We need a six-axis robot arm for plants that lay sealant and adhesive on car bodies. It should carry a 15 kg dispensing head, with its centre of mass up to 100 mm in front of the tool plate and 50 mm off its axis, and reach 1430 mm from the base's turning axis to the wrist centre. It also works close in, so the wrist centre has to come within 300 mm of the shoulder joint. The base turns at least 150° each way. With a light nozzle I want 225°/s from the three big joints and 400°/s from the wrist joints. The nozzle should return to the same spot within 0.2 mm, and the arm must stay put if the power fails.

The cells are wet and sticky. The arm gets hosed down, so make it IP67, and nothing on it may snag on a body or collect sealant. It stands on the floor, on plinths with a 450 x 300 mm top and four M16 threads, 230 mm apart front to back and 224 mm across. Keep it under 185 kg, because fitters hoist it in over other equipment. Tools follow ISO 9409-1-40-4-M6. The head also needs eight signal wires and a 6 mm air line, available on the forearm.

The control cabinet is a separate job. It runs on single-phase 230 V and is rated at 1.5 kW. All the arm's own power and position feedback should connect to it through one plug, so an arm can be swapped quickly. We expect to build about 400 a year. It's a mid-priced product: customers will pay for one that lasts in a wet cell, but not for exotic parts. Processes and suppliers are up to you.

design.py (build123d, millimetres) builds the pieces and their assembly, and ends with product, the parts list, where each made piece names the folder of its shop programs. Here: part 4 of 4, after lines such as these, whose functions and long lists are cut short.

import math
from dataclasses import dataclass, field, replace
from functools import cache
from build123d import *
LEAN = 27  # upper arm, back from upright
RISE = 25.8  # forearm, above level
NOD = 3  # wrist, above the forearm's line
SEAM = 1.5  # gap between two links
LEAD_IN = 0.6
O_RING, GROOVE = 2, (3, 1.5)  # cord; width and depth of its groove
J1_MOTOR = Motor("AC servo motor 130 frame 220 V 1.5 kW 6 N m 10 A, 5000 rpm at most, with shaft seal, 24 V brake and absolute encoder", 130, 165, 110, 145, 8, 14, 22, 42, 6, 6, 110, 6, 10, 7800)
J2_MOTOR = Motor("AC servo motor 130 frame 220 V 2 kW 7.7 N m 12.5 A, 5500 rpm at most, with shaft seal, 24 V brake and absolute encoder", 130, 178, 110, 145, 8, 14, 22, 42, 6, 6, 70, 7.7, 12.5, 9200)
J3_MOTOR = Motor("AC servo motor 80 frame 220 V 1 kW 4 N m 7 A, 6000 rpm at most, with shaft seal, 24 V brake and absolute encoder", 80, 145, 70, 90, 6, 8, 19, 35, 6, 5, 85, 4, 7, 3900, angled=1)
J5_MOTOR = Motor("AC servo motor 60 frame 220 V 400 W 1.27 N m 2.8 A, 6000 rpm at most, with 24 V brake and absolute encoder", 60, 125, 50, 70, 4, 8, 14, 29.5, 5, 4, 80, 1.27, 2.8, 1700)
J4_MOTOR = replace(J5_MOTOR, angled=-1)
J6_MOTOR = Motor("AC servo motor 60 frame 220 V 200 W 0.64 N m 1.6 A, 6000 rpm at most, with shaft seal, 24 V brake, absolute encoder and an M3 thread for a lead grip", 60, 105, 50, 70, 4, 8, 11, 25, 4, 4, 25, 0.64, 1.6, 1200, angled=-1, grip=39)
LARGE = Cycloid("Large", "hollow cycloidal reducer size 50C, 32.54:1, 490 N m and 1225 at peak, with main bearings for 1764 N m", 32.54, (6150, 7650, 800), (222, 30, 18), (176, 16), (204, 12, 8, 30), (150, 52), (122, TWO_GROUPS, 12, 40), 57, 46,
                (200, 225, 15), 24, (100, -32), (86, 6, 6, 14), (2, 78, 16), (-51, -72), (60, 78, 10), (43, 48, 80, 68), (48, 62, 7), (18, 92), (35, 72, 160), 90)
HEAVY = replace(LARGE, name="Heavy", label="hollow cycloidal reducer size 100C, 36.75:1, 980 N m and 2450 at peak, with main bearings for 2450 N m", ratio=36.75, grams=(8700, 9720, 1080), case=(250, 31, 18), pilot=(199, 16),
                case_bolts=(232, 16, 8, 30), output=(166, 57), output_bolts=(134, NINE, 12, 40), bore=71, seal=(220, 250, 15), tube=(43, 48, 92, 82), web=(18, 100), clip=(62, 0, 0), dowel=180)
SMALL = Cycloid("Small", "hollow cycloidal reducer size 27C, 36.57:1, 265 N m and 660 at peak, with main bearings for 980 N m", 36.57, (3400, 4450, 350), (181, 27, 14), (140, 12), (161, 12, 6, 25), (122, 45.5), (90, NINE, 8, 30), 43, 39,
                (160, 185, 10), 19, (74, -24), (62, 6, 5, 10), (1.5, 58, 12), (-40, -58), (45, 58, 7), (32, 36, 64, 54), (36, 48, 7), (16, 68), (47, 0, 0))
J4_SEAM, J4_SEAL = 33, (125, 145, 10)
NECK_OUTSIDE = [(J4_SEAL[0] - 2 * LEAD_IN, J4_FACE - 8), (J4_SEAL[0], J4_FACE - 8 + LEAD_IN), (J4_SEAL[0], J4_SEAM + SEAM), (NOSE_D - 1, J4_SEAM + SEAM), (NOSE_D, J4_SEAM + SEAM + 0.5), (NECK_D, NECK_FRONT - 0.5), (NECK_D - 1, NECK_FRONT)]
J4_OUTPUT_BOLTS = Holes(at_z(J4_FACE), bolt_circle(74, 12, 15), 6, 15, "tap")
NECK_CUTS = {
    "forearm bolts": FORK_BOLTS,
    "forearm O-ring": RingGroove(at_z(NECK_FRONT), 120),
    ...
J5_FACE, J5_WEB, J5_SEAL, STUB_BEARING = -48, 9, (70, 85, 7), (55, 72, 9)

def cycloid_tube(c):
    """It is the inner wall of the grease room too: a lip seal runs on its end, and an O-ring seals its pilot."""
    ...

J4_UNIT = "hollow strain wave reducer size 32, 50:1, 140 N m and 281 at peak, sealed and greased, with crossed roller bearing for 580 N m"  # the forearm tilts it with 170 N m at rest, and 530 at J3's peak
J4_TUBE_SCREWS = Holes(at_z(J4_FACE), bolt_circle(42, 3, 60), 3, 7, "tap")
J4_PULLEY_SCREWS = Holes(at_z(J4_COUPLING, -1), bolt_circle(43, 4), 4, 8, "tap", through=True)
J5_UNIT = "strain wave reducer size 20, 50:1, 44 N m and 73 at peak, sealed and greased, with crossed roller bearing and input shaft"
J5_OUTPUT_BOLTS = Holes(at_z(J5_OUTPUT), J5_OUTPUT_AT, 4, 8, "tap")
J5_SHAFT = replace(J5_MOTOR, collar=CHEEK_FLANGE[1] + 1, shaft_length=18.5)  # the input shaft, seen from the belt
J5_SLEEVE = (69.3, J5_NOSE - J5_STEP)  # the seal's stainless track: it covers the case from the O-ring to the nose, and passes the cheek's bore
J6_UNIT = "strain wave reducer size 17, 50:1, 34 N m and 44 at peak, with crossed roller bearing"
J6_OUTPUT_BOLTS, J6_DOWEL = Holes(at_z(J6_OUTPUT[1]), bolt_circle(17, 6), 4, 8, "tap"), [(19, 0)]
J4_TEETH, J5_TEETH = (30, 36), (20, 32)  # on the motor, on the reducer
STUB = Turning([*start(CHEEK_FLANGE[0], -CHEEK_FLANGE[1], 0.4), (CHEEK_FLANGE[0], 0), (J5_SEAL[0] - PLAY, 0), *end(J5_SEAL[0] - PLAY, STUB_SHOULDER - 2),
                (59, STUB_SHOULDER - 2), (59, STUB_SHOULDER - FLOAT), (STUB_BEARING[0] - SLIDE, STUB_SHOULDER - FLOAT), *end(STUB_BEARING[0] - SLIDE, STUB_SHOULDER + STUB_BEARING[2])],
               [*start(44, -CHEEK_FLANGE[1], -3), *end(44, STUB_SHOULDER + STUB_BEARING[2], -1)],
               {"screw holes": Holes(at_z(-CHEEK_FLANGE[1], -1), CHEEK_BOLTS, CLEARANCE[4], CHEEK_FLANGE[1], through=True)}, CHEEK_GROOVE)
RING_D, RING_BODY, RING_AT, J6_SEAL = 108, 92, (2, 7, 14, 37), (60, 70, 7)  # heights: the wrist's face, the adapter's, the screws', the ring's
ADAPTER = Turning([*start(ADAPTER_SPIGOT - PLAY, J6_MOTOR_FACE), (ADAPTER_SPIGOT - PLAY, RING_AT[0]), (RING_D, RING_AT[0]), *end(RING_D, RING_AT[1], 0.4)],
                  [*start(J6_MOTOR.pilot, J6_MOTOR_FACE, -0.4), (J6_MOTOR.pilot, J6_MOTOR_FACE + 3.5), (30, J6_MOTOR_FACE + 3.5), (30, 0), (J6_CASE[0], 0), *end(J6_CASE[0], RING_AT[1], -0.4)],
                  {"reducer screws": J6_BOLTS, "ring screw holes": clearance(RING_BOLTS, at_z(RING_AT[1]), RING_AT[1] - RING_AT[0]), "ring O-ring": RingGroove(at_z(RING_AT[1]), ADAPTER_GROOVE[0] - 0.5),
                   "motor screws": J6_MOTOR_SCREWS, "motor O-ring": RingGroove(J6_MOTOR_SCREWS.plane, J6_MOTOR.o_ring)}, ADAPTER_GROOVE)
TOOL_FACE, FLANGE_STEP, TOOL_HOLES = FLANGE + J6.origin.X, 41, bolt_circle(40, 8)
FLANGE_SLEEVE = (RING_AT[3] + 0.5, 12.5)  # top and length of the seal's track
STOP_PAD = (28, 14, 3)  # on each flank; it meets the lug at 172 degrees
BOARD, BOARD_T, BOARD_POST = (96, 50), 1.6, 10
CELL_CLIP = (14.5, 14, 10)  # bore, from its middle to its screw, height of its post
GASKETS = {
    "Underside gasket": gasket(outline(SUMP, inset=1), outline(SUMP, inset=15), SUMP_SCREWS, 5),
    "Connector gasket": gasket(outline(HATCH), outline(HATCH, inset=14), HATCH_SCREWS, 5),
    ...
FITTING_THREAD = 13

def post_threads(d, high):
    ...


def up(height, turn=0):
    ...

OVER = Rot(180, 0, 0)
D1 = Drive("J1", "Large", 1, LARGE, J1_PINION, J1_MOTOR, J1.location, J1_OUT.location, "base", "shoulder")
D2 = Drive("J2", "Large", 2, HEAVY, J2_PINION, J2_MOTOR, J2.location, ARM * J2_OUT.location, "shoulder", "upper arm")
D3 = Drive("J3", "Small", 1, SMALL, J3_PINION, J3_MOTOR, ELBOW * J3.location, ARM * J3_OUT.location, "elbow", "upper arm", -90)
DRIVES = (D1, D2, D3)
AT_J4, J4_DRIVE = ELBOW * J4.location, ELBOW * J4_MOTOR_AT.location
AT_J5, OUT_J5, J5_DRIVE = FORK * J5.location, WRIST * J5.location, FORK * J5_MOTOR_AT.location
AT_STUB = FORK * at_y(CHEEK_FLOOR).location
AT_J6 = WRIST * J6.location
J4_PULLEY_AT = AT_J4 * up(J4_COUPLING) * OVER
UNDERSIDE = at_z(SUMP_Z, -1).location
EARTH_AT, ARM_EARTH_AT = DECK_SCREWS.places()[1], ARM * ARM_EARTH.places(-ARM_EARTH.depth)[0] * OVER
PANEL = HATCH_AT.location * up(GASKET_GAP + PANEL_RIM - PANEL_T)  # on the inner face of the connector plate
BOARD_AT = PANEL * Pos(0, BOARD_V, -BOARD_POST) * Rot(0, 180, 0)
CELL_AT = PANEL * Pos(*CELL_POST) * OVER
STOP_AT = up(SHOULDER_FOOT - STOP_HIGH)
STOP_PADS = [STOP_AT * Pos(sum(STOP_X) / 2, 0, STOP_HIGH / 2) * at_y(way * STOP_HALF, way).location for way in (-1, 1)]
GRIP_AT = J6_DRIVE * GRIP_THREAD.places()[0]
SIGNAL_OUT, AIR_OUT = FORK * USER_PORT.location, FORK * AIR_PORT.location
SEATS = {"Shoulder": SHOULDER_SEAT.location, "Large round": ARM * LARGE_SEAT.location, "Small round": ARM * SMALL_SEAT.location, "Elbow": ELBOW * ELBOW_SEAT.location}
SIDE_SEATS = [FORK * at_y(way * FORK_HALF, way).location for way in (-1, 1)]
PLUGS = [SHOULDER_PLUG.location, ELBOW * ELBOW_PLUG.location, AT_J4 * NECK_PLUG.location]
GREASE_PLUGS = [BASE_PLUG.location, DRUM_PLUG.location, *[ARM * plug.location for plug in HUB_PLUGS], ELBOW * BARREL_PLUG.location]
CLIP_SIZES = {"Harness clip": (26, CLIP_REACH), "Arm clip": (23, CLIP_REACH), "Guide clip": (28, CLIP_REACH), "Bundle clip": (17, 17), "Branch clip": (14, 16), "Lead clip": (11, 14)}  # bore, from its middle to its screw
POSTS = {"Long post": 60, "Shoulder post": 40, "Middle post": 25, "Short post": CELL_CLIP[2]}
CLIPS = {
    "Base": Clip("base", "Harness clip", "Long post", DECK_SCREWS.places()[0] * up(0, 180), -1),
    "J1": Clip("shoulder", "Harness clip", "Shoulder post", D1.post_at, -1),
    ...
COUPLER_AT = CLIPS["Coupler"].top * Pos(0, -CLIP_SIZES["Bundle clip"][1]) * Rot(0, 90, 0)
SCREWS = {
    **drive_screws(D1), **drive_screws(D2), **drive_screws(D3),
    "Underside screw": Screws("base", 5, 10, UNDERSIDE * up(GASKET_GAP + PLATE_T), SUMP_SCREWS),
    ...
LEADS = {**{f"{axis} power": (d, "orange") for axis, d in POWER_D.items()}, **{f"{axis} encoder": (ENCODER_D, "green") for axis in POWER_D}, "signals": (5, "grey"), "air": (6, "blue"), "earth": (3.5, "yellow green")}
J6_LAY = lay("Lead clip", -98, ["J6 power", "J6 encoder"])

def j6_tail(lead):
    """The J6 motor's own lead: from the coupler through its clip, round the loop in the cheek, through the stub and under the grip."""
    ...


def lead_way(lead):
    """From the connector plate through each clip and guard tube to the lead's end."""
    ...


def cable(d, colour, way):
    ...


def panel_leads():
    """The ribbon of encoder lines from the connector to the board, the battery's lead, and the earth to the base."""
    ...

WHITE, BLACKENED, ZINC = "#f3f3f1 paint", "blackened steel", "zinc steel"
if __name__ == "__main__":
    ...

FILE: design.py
    MADE = {
        ("ductile iron", WHITE): ["Base"],
        # the foundry delivers these solution-treated and aged (T6), which has no step of its own
        ("aluminium A356", WHITE): ["Shoulder", "Shoulder cover", "Upper arm", "Large round cover", "Small round cover", "Elbow housing", "Elbow cover", "Neck", "Forearm", "Side cover", "Wrist body"],
        ("case-hardening steel 16MnCr5", "steel"): ["Large centre gear", "Small centre gear", "J1 pinion", "J2 pinion", "J3 pinion"],
        ("aluminium 6061-T6", "aluminium"): ["Large guard tube", "Heavy guard tube", "Small guard tube", "J4 guard tube", "J4 motor pulley", "J4 driven pulley", "J5 motor pulley", "J5 driven pulley"],
        ("steel C45", BLACKENED): ["Stop collar", "J6 adapter", "Retaining ring"],
        ("alloy steel 42CrMo4", BLACKENED): ["Tool flange", "Stop block"],
        ("stainless steel 420", "stainless steel"): ["Stub"],
        ("aluminium 5052-H32", "aluminium"): ["J4 motor bracket"],
        ("mild steel S235", ZINC): ["Underside plate", "J5 motor plate", "Large end washer", "Small end washer", "Large pulley flange", "Small pulley flange"],
        ("aluminium 6061-T6", WHITE): ["Connector plate"],
        ("rubber NBR", "#c8c8c6 rubber"): list(GASKETS),
        ("PA12", "black plastic"): ["Lead grip"],
        ("FR4", "green plastic"): ["Encoder board"],
    }
    pieces = {name: {"folder": name.lower().replace(" ", "_"), "material": material, "finish": finish} for (material, finish), names in MADE.items() for name in names}

    def buy(name, label, grams, *holes, finish="steel", material="alloy steel 42CrMo4", threads=()):
        pieces[name] = {"bought": label, "finish": finish, "material": material, "grams": grams, "threads": [*threads, *[t for h in holes for t in h.threads()]]}

    def buy_motor(axis, m):
        buy(f"{axis} motor", m.label, round(m.grams * 0.94), *m.grip_threads, finish="black paint", material="mild steel S235")
        buy(f"{axis} rotor", m.label, round(m.grams * 0.06), m.end_hole, material="steel C45")

    # the seals of J1 to J3 and J6 turn their main lips to the grease; those of J4 and J5, which have dry rooms behind them, turn theirs to the water outside
    def buy_seal(name, sizes):
        buy(name, "rotary shaft seal {}x{}x{} FKM, two lips, greased between them".format(*sizes), round((sizes[1] ** 2 - sizes[0] ** 2) * sizes[2] / 900), finish="black rubber", material="rubber FKM")

    def buy_sleeve(name, d, high):
        buy(name, f"hard stainless wear sleeve for a shaft seal, {d} x {round(high - LEAD_IN)}", round(d * high / 140), finish="stainless steel", material="stainless spring steel 301")

    def buy_bearing(name, number, sizes, grams):
        for race in ("outer", "inner"):
            buy(f"{name} {race} race", "ball bearing {} {}x{}x{}".format(number, *sizes), grams / 2, material="bearing steel 100Cr6")

    def stud(d, pitch, length):
        return [{"male": True, "d": d, "pitch": pitch, "from": [0, 0, 0], "to": [0, 0, -length]}]

    o_rings = {"Neck": NECK_CUTS["forearm O-ring"].bore, "Cheek": STUB.o_ring, "J6": ADAPTER.o_ring, "J6 motor": J6_MOTOR.o_ring}
    for c in (LARGE, HEAVY, SMALL):
        buy(f"{c.name} reducer case", c.label, c.grams[0])
        buy(f"{c.name} reducer carrier", c.label, c.grams[1], c.output_holes, c.tube_holes)
        buy(f"{c.name} reducer input", c.label, c.grams[2], c.gear_holes)
        buy_seal(f"{c.name} output seal", c.seal)
        buy_sleeve(f"{c.name} wear sleeve", c.seal[0], c.spigot)
        o_rings.update({f"{c.name} case": c.case_groove.bore, f"{c.name} output": c.output_o_ring, f"{c.name} tube": cycloid_tube(c).o_ring})
    for size, c, motor, number, grams in (("Large", LARGE, J1_MOTOR, 6812, 104), ("Small", SMALL, J3_MOTOR, 6809, 40)):
        buy_bearing(size, number, c.bearing, grams)
        buy_seal(f"{size} tube seal", c.tube_seal)
        o_rings[f"{size} motor"] = motor.o_ring
        pieces[f"{size} output washer"] = {"bought": f"ISO7089 M{c.output_bolts[2]}"}  # hardened, 300 HV
    pieces.update({f"{name} O-ring": {"bought": f"ORING {bore:g}x{O_RING}"} for name, bore in o_rings.items()})
    MOTORS = {"J1": J1_MOTOR, "J2": J2_MOTOR, "J3": J3_MOTOR, "J4": J4_MOTOR, "J5": J5_MOTOR, "J6": J6_MOTOR}
    for axis, motor in MOTORS.items():
        buy_motor(axis, motor)
    buy("J4 reducer case", J4_UNIT, 1480)
    buy("J4 reducer output", J4_UNIT, 1380, J4_OUTPUT_BOLTS, J4_TUBE_SCREWS)
    buy("J4 reducer input", J4_UNIT, 240, J4_PULLEY_SCREWS)
    buy("J5 reducer case", J5_UNIT, 520)
    buy("J5 reducer output", J5_UNIT, 510, J5_OUTPUT_BOLTS)
    buy("J5 reducer input", J5_UNIT, 50, J5_SHAFT.end_hole)
    buy("J6 reducer case", J6_UNIT, 250)
    buy("J6 reducer output", J6_UNIT, 280, J6_OUTPUT_BOLTS)
    buy("J6 reducer input", J6_UNIT, 100)
    buy_bearing("Stub", "6811-2RS C3", STUB_BEARING, 83)
    buy_sleeve("J4 wear sleeve", J4_SEAL[0], J4_SEAM + SEAM - NECK_OUTSIDE[0][1])
    buy_sleeve("J5 wear sleeve", *J5_SLEEVE)
    buy_sleeve("J6 wear sleeve", J6_SEAL[0], FLANGE_SLEEVE[1])
    for axis, sizes in (("J4", J4_SEAL), ("J5", J5_SEAL), ("J6", J6_SEAL)):
        buy_seal(f"{axis} seal", sizes)
    buy("J4 belt", "toothed belt HTD 300-5M-9", 11, finish="black rubber", material="rubber CR")
    buy("J5 belt", "toothed belt HTD 550-5M-9", 20, finish="black rubber", material="rubber CR")
    buy("Bumper", "urethane sleeve 23 x 34 x 16, 90 Shore A", 9.5, finish="black rubber", material="TPU")
    buy("Stop pad", "urethane pad {} x {} x {}, 90 Shore A".format(*STOP_PAD), 1.4, finish="black rubber", material="TPU")
    buy("Bonded seal", "bonded sealing washer M4, 4.1 x 7 x 1", 0.2, finish=ZINC, material="steel DC01")
    for name in ("Screw plug", "Grease plug"):
        buy(name, "screw plug DIN 908 M10x1 with sealing ring", 7, finish="stainless steel", material="stainless steel 304", threads=stud(10, 1, 8))
    buy("Access plug", "taper screw plug DIN 906 M16x1.5, coated with thread sealant", 12, finish="stainless steel", material="stainless steel 304", threads=stud(16, 1.5, 8))
    for name, label, finish in (("Signal inlet", "panel plug M12, 8 poles, 30 V 2 A, IP67", "stainless steel"), ("Signal outlet", "panel socket M12, 8 poles, 30 V 2 A, IP67, with its cap", "black plastic"),
                                ("Air inlet", "push-in bulkhead fitting for 6 mm hose, 10 bar", "stainless steel"), ("Air outlet", "short push-in bulkhead fitting for 6 mm hose, 10 bar", "stainless steel")):
        buy(name, f"{label}, on M16x1.5 with sealing ring", 20, finish=finish, material="stainless steel 304", threads=stud(16, 1.5, FITTING_THREAD))
    for name, d, high in (*[(name, 5, high) for name, high in POSTS.items()], ("Board post", 3, BOARD_POST)):
        buy(name, f"hexagon spacer M{d} x {high}, male and female", round(d * d * high / 60), finish=ZINC, material="free-cutting steel 11SMnPb30", threads=post_threads(d, high))
    for name, sizes in {**CLIP_SIZES, "Battery clip": CELL_CLIP}.items():
        buy(name, f"cushioned P-clip {sizes[0]}", round(sizes[0] / 2), finish=ZINC, material="steel DC01")
    buy("Battery", "lithium thionyl chloride cell ER14505 3.6 V 2.6 Ah, protected, with lead and keyed plug", 19, finish="purple plastic", material="stainless steel 304")
    buy("Connector", "heavy-duty bulkhead connector size 10B with three modules: 8 contacts of 16 A at 400 V, 17 of 10 A at 250 V, 36 of 4 A at 32 V; IP67 when plugged", 230, finish="grey paint", material="aluminium A380")
    buy("J6 coupler", "keyed in-line plug and socket with latch, 17 x 56: 6 contacts of 5 A at 250 V, and 6 for signals in a screen", 16, finish="black plastic", material="PBT-GF30")
    pieces.update({"Output dowel": {"bought": "ISO2338 8x20"}, "Neck dowel": {"bought": "ISO2338 6x16"}, "Wrist dowel": {"bought": "ISO2338 4x10"}, "Washer": {"bought": "ISO7089 M5"}})
    WET = ("cover", "Underside", "Connector", "Ring")
    pieces.update({name: {"bought": f"{s.kind} M{s.d}x{s.length}", "finish": "stainless steel" if any(word in name for word in WET) else BLACKENED} for name, s in SCREWS.items()})

    # ---------------------------------------------------------------- bodies and joints
    def named(*names):
        """Copies by name: all of a set of screws, the first of other pieces."""
        return [copy for n in names for copy in (numbered(n, 1, len(SCREWS[n].at)) if n in SCREWS else [n if n.split("-")[-1].isdigit() else f"{n}-1"])]

    def numbered(name, first, last):
        return [f"{name}-{k}" for k in range(first, last + 1)]

    def output_washers(d):
        return numbered(f"{d.size} output washer", *((len(LARGE.output_at) + 1, len(LARGE.output_at) + len(HEAVY.output_at)) if d is D2 else (1, len(d.unit.output_at))))

    def clip_copies(name):
        """Its post and its clip."""
        clip, so_far = CLIPS[name], list(CLIPS.values())[:list(CLIPS).index(name) + 1]
        return [f"{clip.post}-{sum(c.post == clip.post for c in so_far)}", f"{clip.piece}-{sum(c.piece == clip.piece for c in so_far)}"]

    bodies = {
        "base": named("Base"),
        "shoulder": named("Shoulder", "Shoulder gasket", "Shoulder cover", "Stop block", "Stop pad-1", "Stop pad-2", "Screw plug-1", "Grease plug-2"),
        "upper arm": named("Upper arm", "Large round gasket", "Large round cover", "Small round gasket", "Small round cover", *numbered("Stop collar", 1, 3), *numbered("Bumper", 1, 3), *numbered("Grease plug", 3, 4), "Washer-8"),
        "elbow": named("Elbow housing", "Elbow gasket", "Elbow cover", "Screw plug-2", "Grease plug-5", "J4 reducer case", "J4 seal", "J4 motor bracket", "J4 motor", "J4 belt", *numbered("Washer", 2, 3)),
        "forearm": named("Neck", "Forearm", "J4 reducer output", "J4 guard tube", "J4 wear sleeve", "Neck O-ring", "Screw plug-3", "Signal outlet", "Air outlet", *numbered("Access plug", 1, 4), "J5 reducer case", "J5 wear sleeve", "J5 motor plate", "J5 motor", "J5 belt",
                         "Stub", "Stub inner race", "J6 coupler", *[f"{name}-{k}" for name in ("Neck dowel", "Cheek O-ring", "Side gasket", "Side cover") for k in (1, 2)], *numbered("Washer", 4, 7)),
        "wrist": named("Wrist body", "Lead grip", "J5 reducer output", "Wrist dowel", "J5 seal-1", "J5 seal-2", "Stub outer race", "J6 adapter", "J6 O-ring-1", "J6 O-ring-2", "J6 motor O-ring", "J6 motor", "J6 reducer case", "Retaining ring", "J6 seal"),
        "flange": named("Tool flange", "J6 wear sleeve", "J6 reducer output", "Wrist dowel-2", *numbered("Bonded seal", 1, 6)),
        "J4 input": named("J4 reducer input", "J4 driven pulley"),
        "J4 rotor": named("J4 rotor", "J4 motor pulley", "Large pulley flange"),
        "J5 input": named("J5 reducer input", "J5 driven pulley", "Small pulley flange-2"),
        "J5 rotor": named("J5 rotor", "J5 motor pulley", "Small pulley flange-1"),
        "J6 rotor": named("J6 rotor", "J6 reducer input"),
    }
    for k, d in enumerate(DRIVES, 1):
        bodies[d.housing] += [*d.own("reducer case", "outer race", "tube seal", "output seal", "case O-ring", "motor O-ring"), f"{d.name} motor-1"]
        bodies[d.link] += [*d.own("reducer carrier", "guard tube", "wear sleeve", "output O-ring", "tube O-ring"), *output_washers(d), f"Output dowel-{k}"]
        bodies[f"{d.name} input"] = d.own("reducer input", "centre gear", "inner race")
        bodies[f"{d.name} rotor"] = [*named(f"{d.name} rotor", f"{d.name} pinion"), *d.own("end washer")]
    for name, clip in CLIPS.items():
        bodies[clip.body] += clip_copies(name)
    for name, screws in SCREWS.items():
        bodies[screws.body] += named(name)

    def way(frame, sign=1, axis="z"):
        return [round(v * sign, 6) + 0 for v in getattr(Plane(frame), f"{axis}_dir")]

    def hinge(name, on, moves, frame, span=None, pose=0):
        return {"name": name, "type": "hinge", "on": on, "moves": moves, "at": [round(v, 4) for v in frame.position], "axis": way(frame), **({"range": [v - pose for v in span]} if span else {})}

    def spindle(name, on, frame):
        return hinge(name, on, name, frame)

    joints = [hinge("J1", "base", "shoulder", D1.at, (-170, 170)), hinge("J2", "shoulder", "upper arm", D2.at, (-140, 140), -LEAN), hinge("J3", "upper arm", "elbow", D3.at, (-250, 70), LEAN - RISE),
              hinge("J4", "elbow", "forearm", AT_J4, (-210, 210)), hinge("J5", "forearm", "wrist", AT_J5, (-130, 130), NOD), hinge("J6", "wrist", "flange", AT_J6, (-360, 360)),
              *[spindle(f"{d.name} {part}", d.housing, frame) for d in DRIVES for part, frame in (("input", d.at), ("rotor", d.motor_at))],
              spindle("J4 input", "elbow", AT_J4), spindle("J4 rotor", "elbow", J4_DRIVE), spindle("J5 input", "forearm", AT_J5 * OVER), spindle("J5 rotor", "forearm", J5_DRIVE), spindle("J6 rotor", "wrist", AT_J6)]
    WAVE = 50
    couples = [couple for d in DRIVES for couple in ({"follows": f"{d.name} input", "drive": d.name, "ratio": d.unit.ratio if d is D3 else -d.unit.ratio, "between": d.own("reducer input", "reducer carrier"), "unit": True},
                                                     {"follows": f"{d.name} rotor", "drive": f"{d.name} input", "ratio": -d.unit.gear[1] / d.teeth, "between": [f"{d.name} pinion-1", *d.own("centre gear")]})]
    for axis, follower, ratio in (("J4", "J4 input", -WAVE), ("J5", "J5 input", WAVE), ("J6", "J6 rotor", -WAVE)):
        couples.append({"follows": follower, "drive": axis, "ratio": ratio, "between": named(f"{axis} reducer input", f"{axis} reducer output"), "unit": True})
    couples += [{"follows": f"{axis} rotor", "drive": f"{axis} input", "between": named(f"{axis} motor pulley", f"{axis} driven pulley"), "belt": f"{axis} belt-1"} for axis in ("J4", "J5")]

    # Ratio, efficiency, the driver's lasting and peak current, top speed. The currents keep each joint under both ratings of its reducer.
    # J2's peak is set by J1's main bearings, which its torque tilts: 1500 N m at J2 is about 1610 there, of the 1764 that they allow.
    GEARING = {"J1": (D1.ratio, 0.85, 9.4, 23.5, 270), "J2": (D2.ratio, 0.85, 12.5, 24, 250), "J3": (D3.ratio, 0.85, 6.6, 16.5, 380),
               "J4": (WAVE * J4_TEETH[1] / J4_TEETH[0], 0.65, 2.8, 8.4, 520), "J5": (WAVE * J5_TEETH[1] / J5_TEETH[0], 0.65, 1.8, 3, 450), "J6": (WAVE, 0.7, 1.6, 3.1, 700)}

    def drive(axis, ratio, share, lasting, peak, speed):
        per_amp = MOTORS[axis].torque / MOTORS[axis].amps * ratio * share
        return {"joint": axis, "by": named(f"{axis} motor", f"{axis} rotor"), "rated": int(lasting * per_amp), "peak": int(peak * per_amp), "speed": speed, "brake": True}

    drives = [drive(axis, *row) for axis, row in GEARING.items()]

    CASTINGS = {"base": "Base-1", "shoulder": "Shoulder-1", "upper arm": "Upper arm-1", "elbow": "Elbow housing-1"}
    pressed = [(copy, CASTINGS[d.housing]) for d in DRIVES for copy in d.own("tube seal", "output seal")]
    pressed += [pair for d in DRIVES for pair in (d.own("inner race", "centre gear"), (*d.own("wear sleeve"), CASTINGS[d.link]))]
    pressed += [named(a, b) for a, b in (("J4 seal", "Elbow housing"), ("J4 wear sleeve", "Neck"), ("J5 seal-1", "Wrist body"), ("J5 seal-2", "Wrist body"), ("Stub outer race", "Wrist body"), ("J6 seal", "Retaining ring"),
                                              ("J5 wear sleeve", "J5 reducer case"), ("J6 wear sleeve", "Tool flange"))]
    pressed += zip(numbered("Bumper", 1, 3), named("J2 stop screw", "J3 stop screw"))
    joins = [[a, b, "press"] for a, b in pressed] + [["Battery-1", "Battery clip-1", "clamp"], ["J6 coupler-1", clip_copies("Coupler")[1], "clamp"]] + [[pad, "Stop block-1", "glue"] for pad in numbered("Stop pad", 1, 2)]

    # ---------------------------------------------------------------- order of assembly
    def put(frame, travel, *names, sign=1, axis="z"):
        return {"put": [c for n in names for c in ([n] if n[0] == "@" else named(n))], "from": way(frame, sign, axis), "travel": travel}

    def first(*names):
        return {"put": named(*names)}

    def fasten(*names):
        return [put(SCREWS[name].frame, SCREWS[name].length + 2, name) for name in names]

    def group(name, *steps):
        return {"group": name, "steps": list(steps)}

    def cover(name, seat, screws, copy=1, travel=60):
        return [put(seat, 20, f"{name} gasket-{copy}"), put(seat, travel, f"{name} cover-{copy}"), *fasten(screws)]

    def build_drive(d, k):
        """Reducer, tube, seals and motor, into a housing."""
        n = d.name
        return [put(d.at, 130, *d.own("tube seal")),
                group(f"{n} reducer", first(*d.own("reducer case", "reducer carrier", "reducer input")), put(d.at, 40, *d.own("case O-ring"), sign=-1), put(d.at, 20, *d.own("centre gear"), sign=-1), *fasten(f"{n} gear screw"),
                      put(d.at, 15, *d.own("outer race", "inner race"), sign=-1), put(d.at, 20, f"Output dowel-{k}")),
                put(d.at, 120, f"@{n} reducer"), *fasten(f"{n} case bolt"),
                group(f"{n} tube", first(*d.own("guard tube")), put(d.at, 135, *d.own("tube O-ring"), sign=-1)), put(d.at, 150, f"@{n} tube"), *fasten(f"{n} tube screw"),
                put(d.at, 35, *d.own("output seal")),
                group(f"{n} drive", first(f"{n} motor", f"{n} rotor"), put(d.at, 50, f"{n} pinion"), put(d.at, 10, *d.own("end washer")), *fasten(f"{n} pinion screw"))]

    def fit_motor(d):
        """Its O-ring goes into the housing's groove first, where grease holds it."""
        return [put(d.at, 260, *d.own("motor O-ring"), sign=-1), put(d.at, 260, f"@{d.name} drive", sign=-1), *fasten(f"{d.name} motor screw")]

    def fit_clip(name, *held):
        return [*[put(CLIPS[name].at, travel, copy) for copy, travel in zip(clip_copies(name), (12, 20))], *held, *fasten(f"{name} clip screw")]

    def fit_sleeve(d):
        """The seal's track goes on the link's spigot, and the O-ring into its groove."""
        return put(d.out, 35, *d.own("wear sleeve", "output O-ring"), sign=-1)

    def fit_plugs(*numbers):
        return [put(GREASE_PLUGS[k - 1], 25, f"Grease plug-{k}") for k in numbers]

    def bolt_on(d):
        return [put(d.out, 10, *output_washers(d)), *fasten(f"{d.name} output bolt")]

    def lay_belt(axis):
        return {"put": [f"{axis} belt-1"], "in_place": "threaded"}

    def belt_drive(axis, frame, mount, flange):
        return group(f"{axis} drive", first(f"{axis} motor", f"{axis} rotor"), put(frame, 40, mount), *fasten(f"{axis} motor screw"), put(frame, 35, f"{axis} motor pulley"), put(frame, 10, flange), *fasten(f"{axis} flange screw"))

    order = [
        first("Base"), *build_drive(D1, 1), *fit_motor(D1), put(EARTH_AT, 10, "Washer-1"), *fasten("Earth screw"), *fit_clip("Base"), *fit_plugs(1),
        group("panel", first("Connector plate"), put(PANEL, 10, "Socket gasket"), put(PANEL, 30, "Connector"), *fasten("Connector screw"), put(PANEL, 20, "Signal inlet", "Air inlet"), put(BOARD_AT, 10, *numbered("Board post", 1, 4), "Short post-4"),
              put(BOARD_AT, 15, "Encoder board"), *fasten("Board screw"), put(BOARD_AT, 20, "Battery clip"), put(CELL_AT, 45, "Battery", sign=-1, axis="x"), *fasten("Battery clip screw")),

        group("shoulder", first("Shoulder"), fit_sleeve(D1), put(STOP_AT, 30, "Stop block", sign=-1), *fasten("Stop block screw"), *[put(at, 10, f"Stop pad-{k}") for k, at in enumerate(STOP_PADS, 1)],
              put(PLUGS[0], 20, "Screw plug-1"), *fit_plugs(2)),
        put(D1.at, 40, "@shoulder"), {"put": output_washers(D1), "path": [[0, 0, 20], [0, 6, 0], [0, 0, 380]]}, put(D1.out, 400, "J1 output bolt"), *fit_clip("J1"),
        *build_drive(D2, 2), *fit_motor(D2), *fit_clip("Shoulder"),
        group("upper arm", first("Upper arm"), fit_sleeve(D2), fit_sleeve(D3), put(D2.out, 20, *numbered("Stop collar", 1, 3), sign=-1), *fasten("J2 stop screw", "J3 stop screw"), put(D2.out, 25, *numbered("Bumper", 1, 3), sign=-1), *fit_plugs(3, 4)),
        put(D2.out, 40, "@upper arm"), *bolt_on(D2), put(ARM_EARTH_AT, 10, "Washer-8"), *fasten("Arm earth screw"), *fit_clip("J2"),
        group("elbow", first("Elbow housing"), put(PLUGS[1], 20, "Screw plug-2"), *fit_plugs(5), *build_drive(D3, 3), *fit_clip("Elbow"), *fit_clip("Branch"),
              group("J4 reducer", first("J4 reducer case", "J4 reducer output", "J4 reducer input"), put(J4_PULLEY_AT, 15, "J4 driven pulley"), *fasten("J4 pulley screw"), put(AT_J4, 15, "Neck dowel-1")),
              put(AT_J4, 85, "@J4 reducer"), *fasten("J4 case bolt"), put(AT_J4, 85, "J4 guard tube"), *fasten("J4 tube screw"), put(AT_J4, 20, "J4 seal"),
              belt_drive("J4", J4_DRIVE, "J4 motor bracket", "Large pulley flange"), put(SEATS["Elbow"], 100, "@J4 drive"), put(SEATS["Elbow"], 10, *numbered("Washer", 2, 3)),
              lay_belt("J4"), *fasten("J4 bracket screw"), *fit_motor(D3),
              group("neck", first("Neck"), put(AT_J4, 20, "J4 wear sleeve", sign=-1), put(AT_J4, 15, "Neck dowel-2"), put(PLUGS[2], 20, "Screw plug-3")), put(AT_J4, 30, "@neck"), *fasten("J4 output bolt")),
        put(D3.out, 40, "@elbow", sign=-1), *bolt_on(D3), *fit_clip("J3"),
        put(AT_J4, 15, "Neck O-ring"), put(AT_J4, 20, "Forearm"),
        put(AT_J4, 370, "Forearm bolt"), put(AT_J4, 30, *numbered("Access plug", 1, 4)), *fit_clip("Roof"),
        group("wrist", first("Wrist body"), put(AT_STUB, 35, "Stub outer race", "Stub inner race", sign=-1), put(AT_STUB, 15, "J5 seal-2", sign=-1), put(AT_J5, 15, "J5 seal-1", sign=-1)),
        put(AT_J4, 140, "@wrist"),
        group("J5 reducer", first("J5 reducer case", "J5 reducer output", "J5 reducer input"), put(AT_J5, 10, "Wrist dowel"), put(AT_J5, 35, "J5 wear sleeve"), put(AT_J5, 35, "Cheek O-ring-1"),
              put(AT_J5, 20, "J5 driven pulley", sign=-1), put(AT_J5, 10, "Small pulley flange-2", sign=-1), *fasten("J5 pulley screw")),
        put(AT_J5, 55, "@J5 reducer", sign=-1), *fasten("J5 case bolt", "J5 output bolt"),
        group("stub", first("Stub"), put(AT_STUB, 35, "Cheek O-ring-2")), put(AT_STUB, 55, "@stub", sign=-1), *fasten("Stub bolt"),
        belt_drive("J5", J5_DRIVE, "J5 motor plate", "Small pulley flange-1"), put(J5_DRIVE, 160, "@J5 drive"), put(J5_DRIVE, 10, *numbered("Washer", 4, 7)), lay_belt("J5"), *fasten("J5 plate screw"),
        group("J6 drive", first("J6 adapter"), put(AT_J6, 20, "J6 O-ring-1", "J6 motor O-ring", sign=-1), put(AT_J6, 40, "J6 motor", "J6 rotor", sign=-1), *fasten("J6 motor screw"), put(GRIP_AT, 15, "Lead grip"), *fasten("Grip screw"),
              put(AT_J6, 35, "J6 reducer case", "J6 reducer output", "J6 reducer input"), *fasten("J6 case bolt", "J6 hub screw"), put(AT_J6, 30, "J6 O-ring-2", "Wrist dowel-2")),
        put(AT_J6, 130, "@J6 drive"), put(AT_J6, 35, "Retaining ring"), *fasten("Ring screw"), put(AT_J6, 15, "J6 seal"),
        group("flange", first("Tool flange"), put(AT_J6, 20, "J6 wear sleeve", sign=-1)), put(AT_J6, 20, "@flange"), put(AT_J6, 20, *numbered("Bonded seal", 1, 6)), *fasten("Flange screw"),
        *fit_clip("Coupler", put(COUPLER_AT, 40, "J6 coupler", sign=-1)), *fit_clip("Forearm"), put(SIGNAL_OUT, 25, "Signal outlet"), put(AIR_OUT, 25, "Air outlet"),
        put(PANEL, 20, "Connector gasket"), put(PANEL, 50, "@panel"), *fasten("Connector plate screw"),
        put(UNDERSIDE, 20, "Underside gasket"), put(UNDERSIDE, 20, "Underside plate"), *fasten("Underside screw"),
        *cover("Shoulder", SEATS["Shoulder"], "Shoulder cover screw", travel=90), *fasten("Long cover screw"),
        *cover("Large round", SEATS["Large round"], "Large cover screw"), *cover("Small round", SEATS["Small round"], "Small cover screw"),
        *cover("Elbow", SEATS["Elbow"], "Elbow cover screw"), *cover("Side", SIDE_SEATS[0], "Belt cover screw"), *cover("Side", SIDE_SEATS[1], "Cable cover screw", 2),
    ]

    # The cabinet (single phase, 220 to 240 V, 1.5 kW) holds the six drivers, the brake outputs and the stop circuit; its stop buttons cut the drivers and let the brakes close.
    # Motor rails: three phases and earth for each axis from its driver, which limits the current; 220 V. Lasting and peak: 9.4 and 23.5 A (J1), 12.5 and 24 A (J2), on the connector's eight 16 A contacts and cores of 1.5 mm2;
    # 6.6 and 16.5 A (J3; 1 mm2), 2.8 and 8.4 A (J4), 1.8 and 3 A (J5), 1.6 and 3.1 A (J6; 0.5 mm2), on sixteen of its 10 A contacts. A contact's rating is a lasting one; a peak lasts a second, and the driver holds the mean square.
    # At top speed no motor's back voltage passes 185 V.
    # Brake rail: 24 V from the cabinet's fused brake supply, 0.8 A (J1, J2), 0.5 A (J3) and 0.3 A (J4 to J6); twelve of the 4 A contacts. Each motor's orange cable carries its phases, earth and brake pair.
    # Encoder rail: 5 V, 0.15 A for each axis, and one RS-485 pair to its driver; the other 24 of the 4 A contacts, with the screens on the connector's frame, then the grey ribbon to the board with its 1.5 A fuse, and from there each motor's green cable.
    # Backup rail: 3.6 V, 0.2 mA from the battery by the red lead, and a resistor and a diode on the board, in each encoder cable. Nothing else feeds it, so the encoders warn of a low cell;
    # the new cell goes on the board's spare socket before the old one comes off.
    # Earth: two leads from the connector's frame, to screws of their own in the base and in the upper arm; each motor's earth wire bonds the housing that it is bolted to. The motors' heat leaves through those housings.
    # User lines: a grey cable of eight cores (24 V, 2 A, from the cabinet's outputs) and a blue air hose run from their inlets on the connector plate to their outlets on the forearm.
    # The leads have no jackets: each is a strand of loose, greased single cores and screened pairs, sleeved only where a clip grips it; a strand is drawn as one cable
    # The harness is clipped with every joint at mid-travel. From grip to grip it is free for 520 (J1), 590 (J2), 885 (J3), 625 (J4) and 450 (J5), so that no joint twists it more than 340 degrees a metre.
    # The J6 motor comes out with its own two leads, which part from the harness at the coupler behind the cable-side cover.
    # The leads that pass J4 part at plugs in the elbow housing, so that a new J4 belt passes over their ends; they are drawn unbroken
    cables = [cable(d, colour, lead_way(lead)) for lead, (d, colour) in LEADS.items()] + [cable(*LEADS[lead], j6_tail(lead)) for lead in J6_LAY] + panel_leads()

    tool_point = [round(v, 2) for v in (AT_J6 * up(TOOL_FACE)).position]
    product = {
        "name": "Six-axis industrial robot arm, 15 kg at 1430 mm",
        "yearly": 400,
        "pieces": pieces,
        "bodies": bodies,
        "joins": joins,
        "joints": joints,
        "couples": couples,
        "drives": drives,
        "tools": [{"on": "Tool flange-1", "at": tool_point, "payload_kg": 15}],
        "cables": cables,
        "order": order,
        "stands": False,
        "mounted": ["Base-1"],
        "spec": {"grams": 155000, "volts": 230, "watts": 1500, "ip": 67, "mates": [["Tool flange-1", "PCD 40"]]},
        "show": [
            {"move": {"J1": -50, "J2": 62, "J3": 5, "J4": 0, "J5": -60, "J6": 0}, "seconds": 1.4},
            {"move": {"J1": 0, "J2": 45, "J3": 28, "J4": 25, "J5": -52, "J6": 120}, "seconds": 1, "steady": True},
            {"move": {"J1": 50, "J2": 62, "J3": 5, "J4": -25, "J5": -60, "J6": 240}, "seconds": 1, "steady": True},
            {"move": {"J1": 125, "J2": 35, "J3": -30, "J4": 150, "J5": 70, "J6": -140}, "seconds": 1.3},
            {"move": {"J1": 0, "J2": 0, "J3": 0, "J4": 0, "J5": 0, "J6": 0}, "seconds": 1.4},
        ],
    }
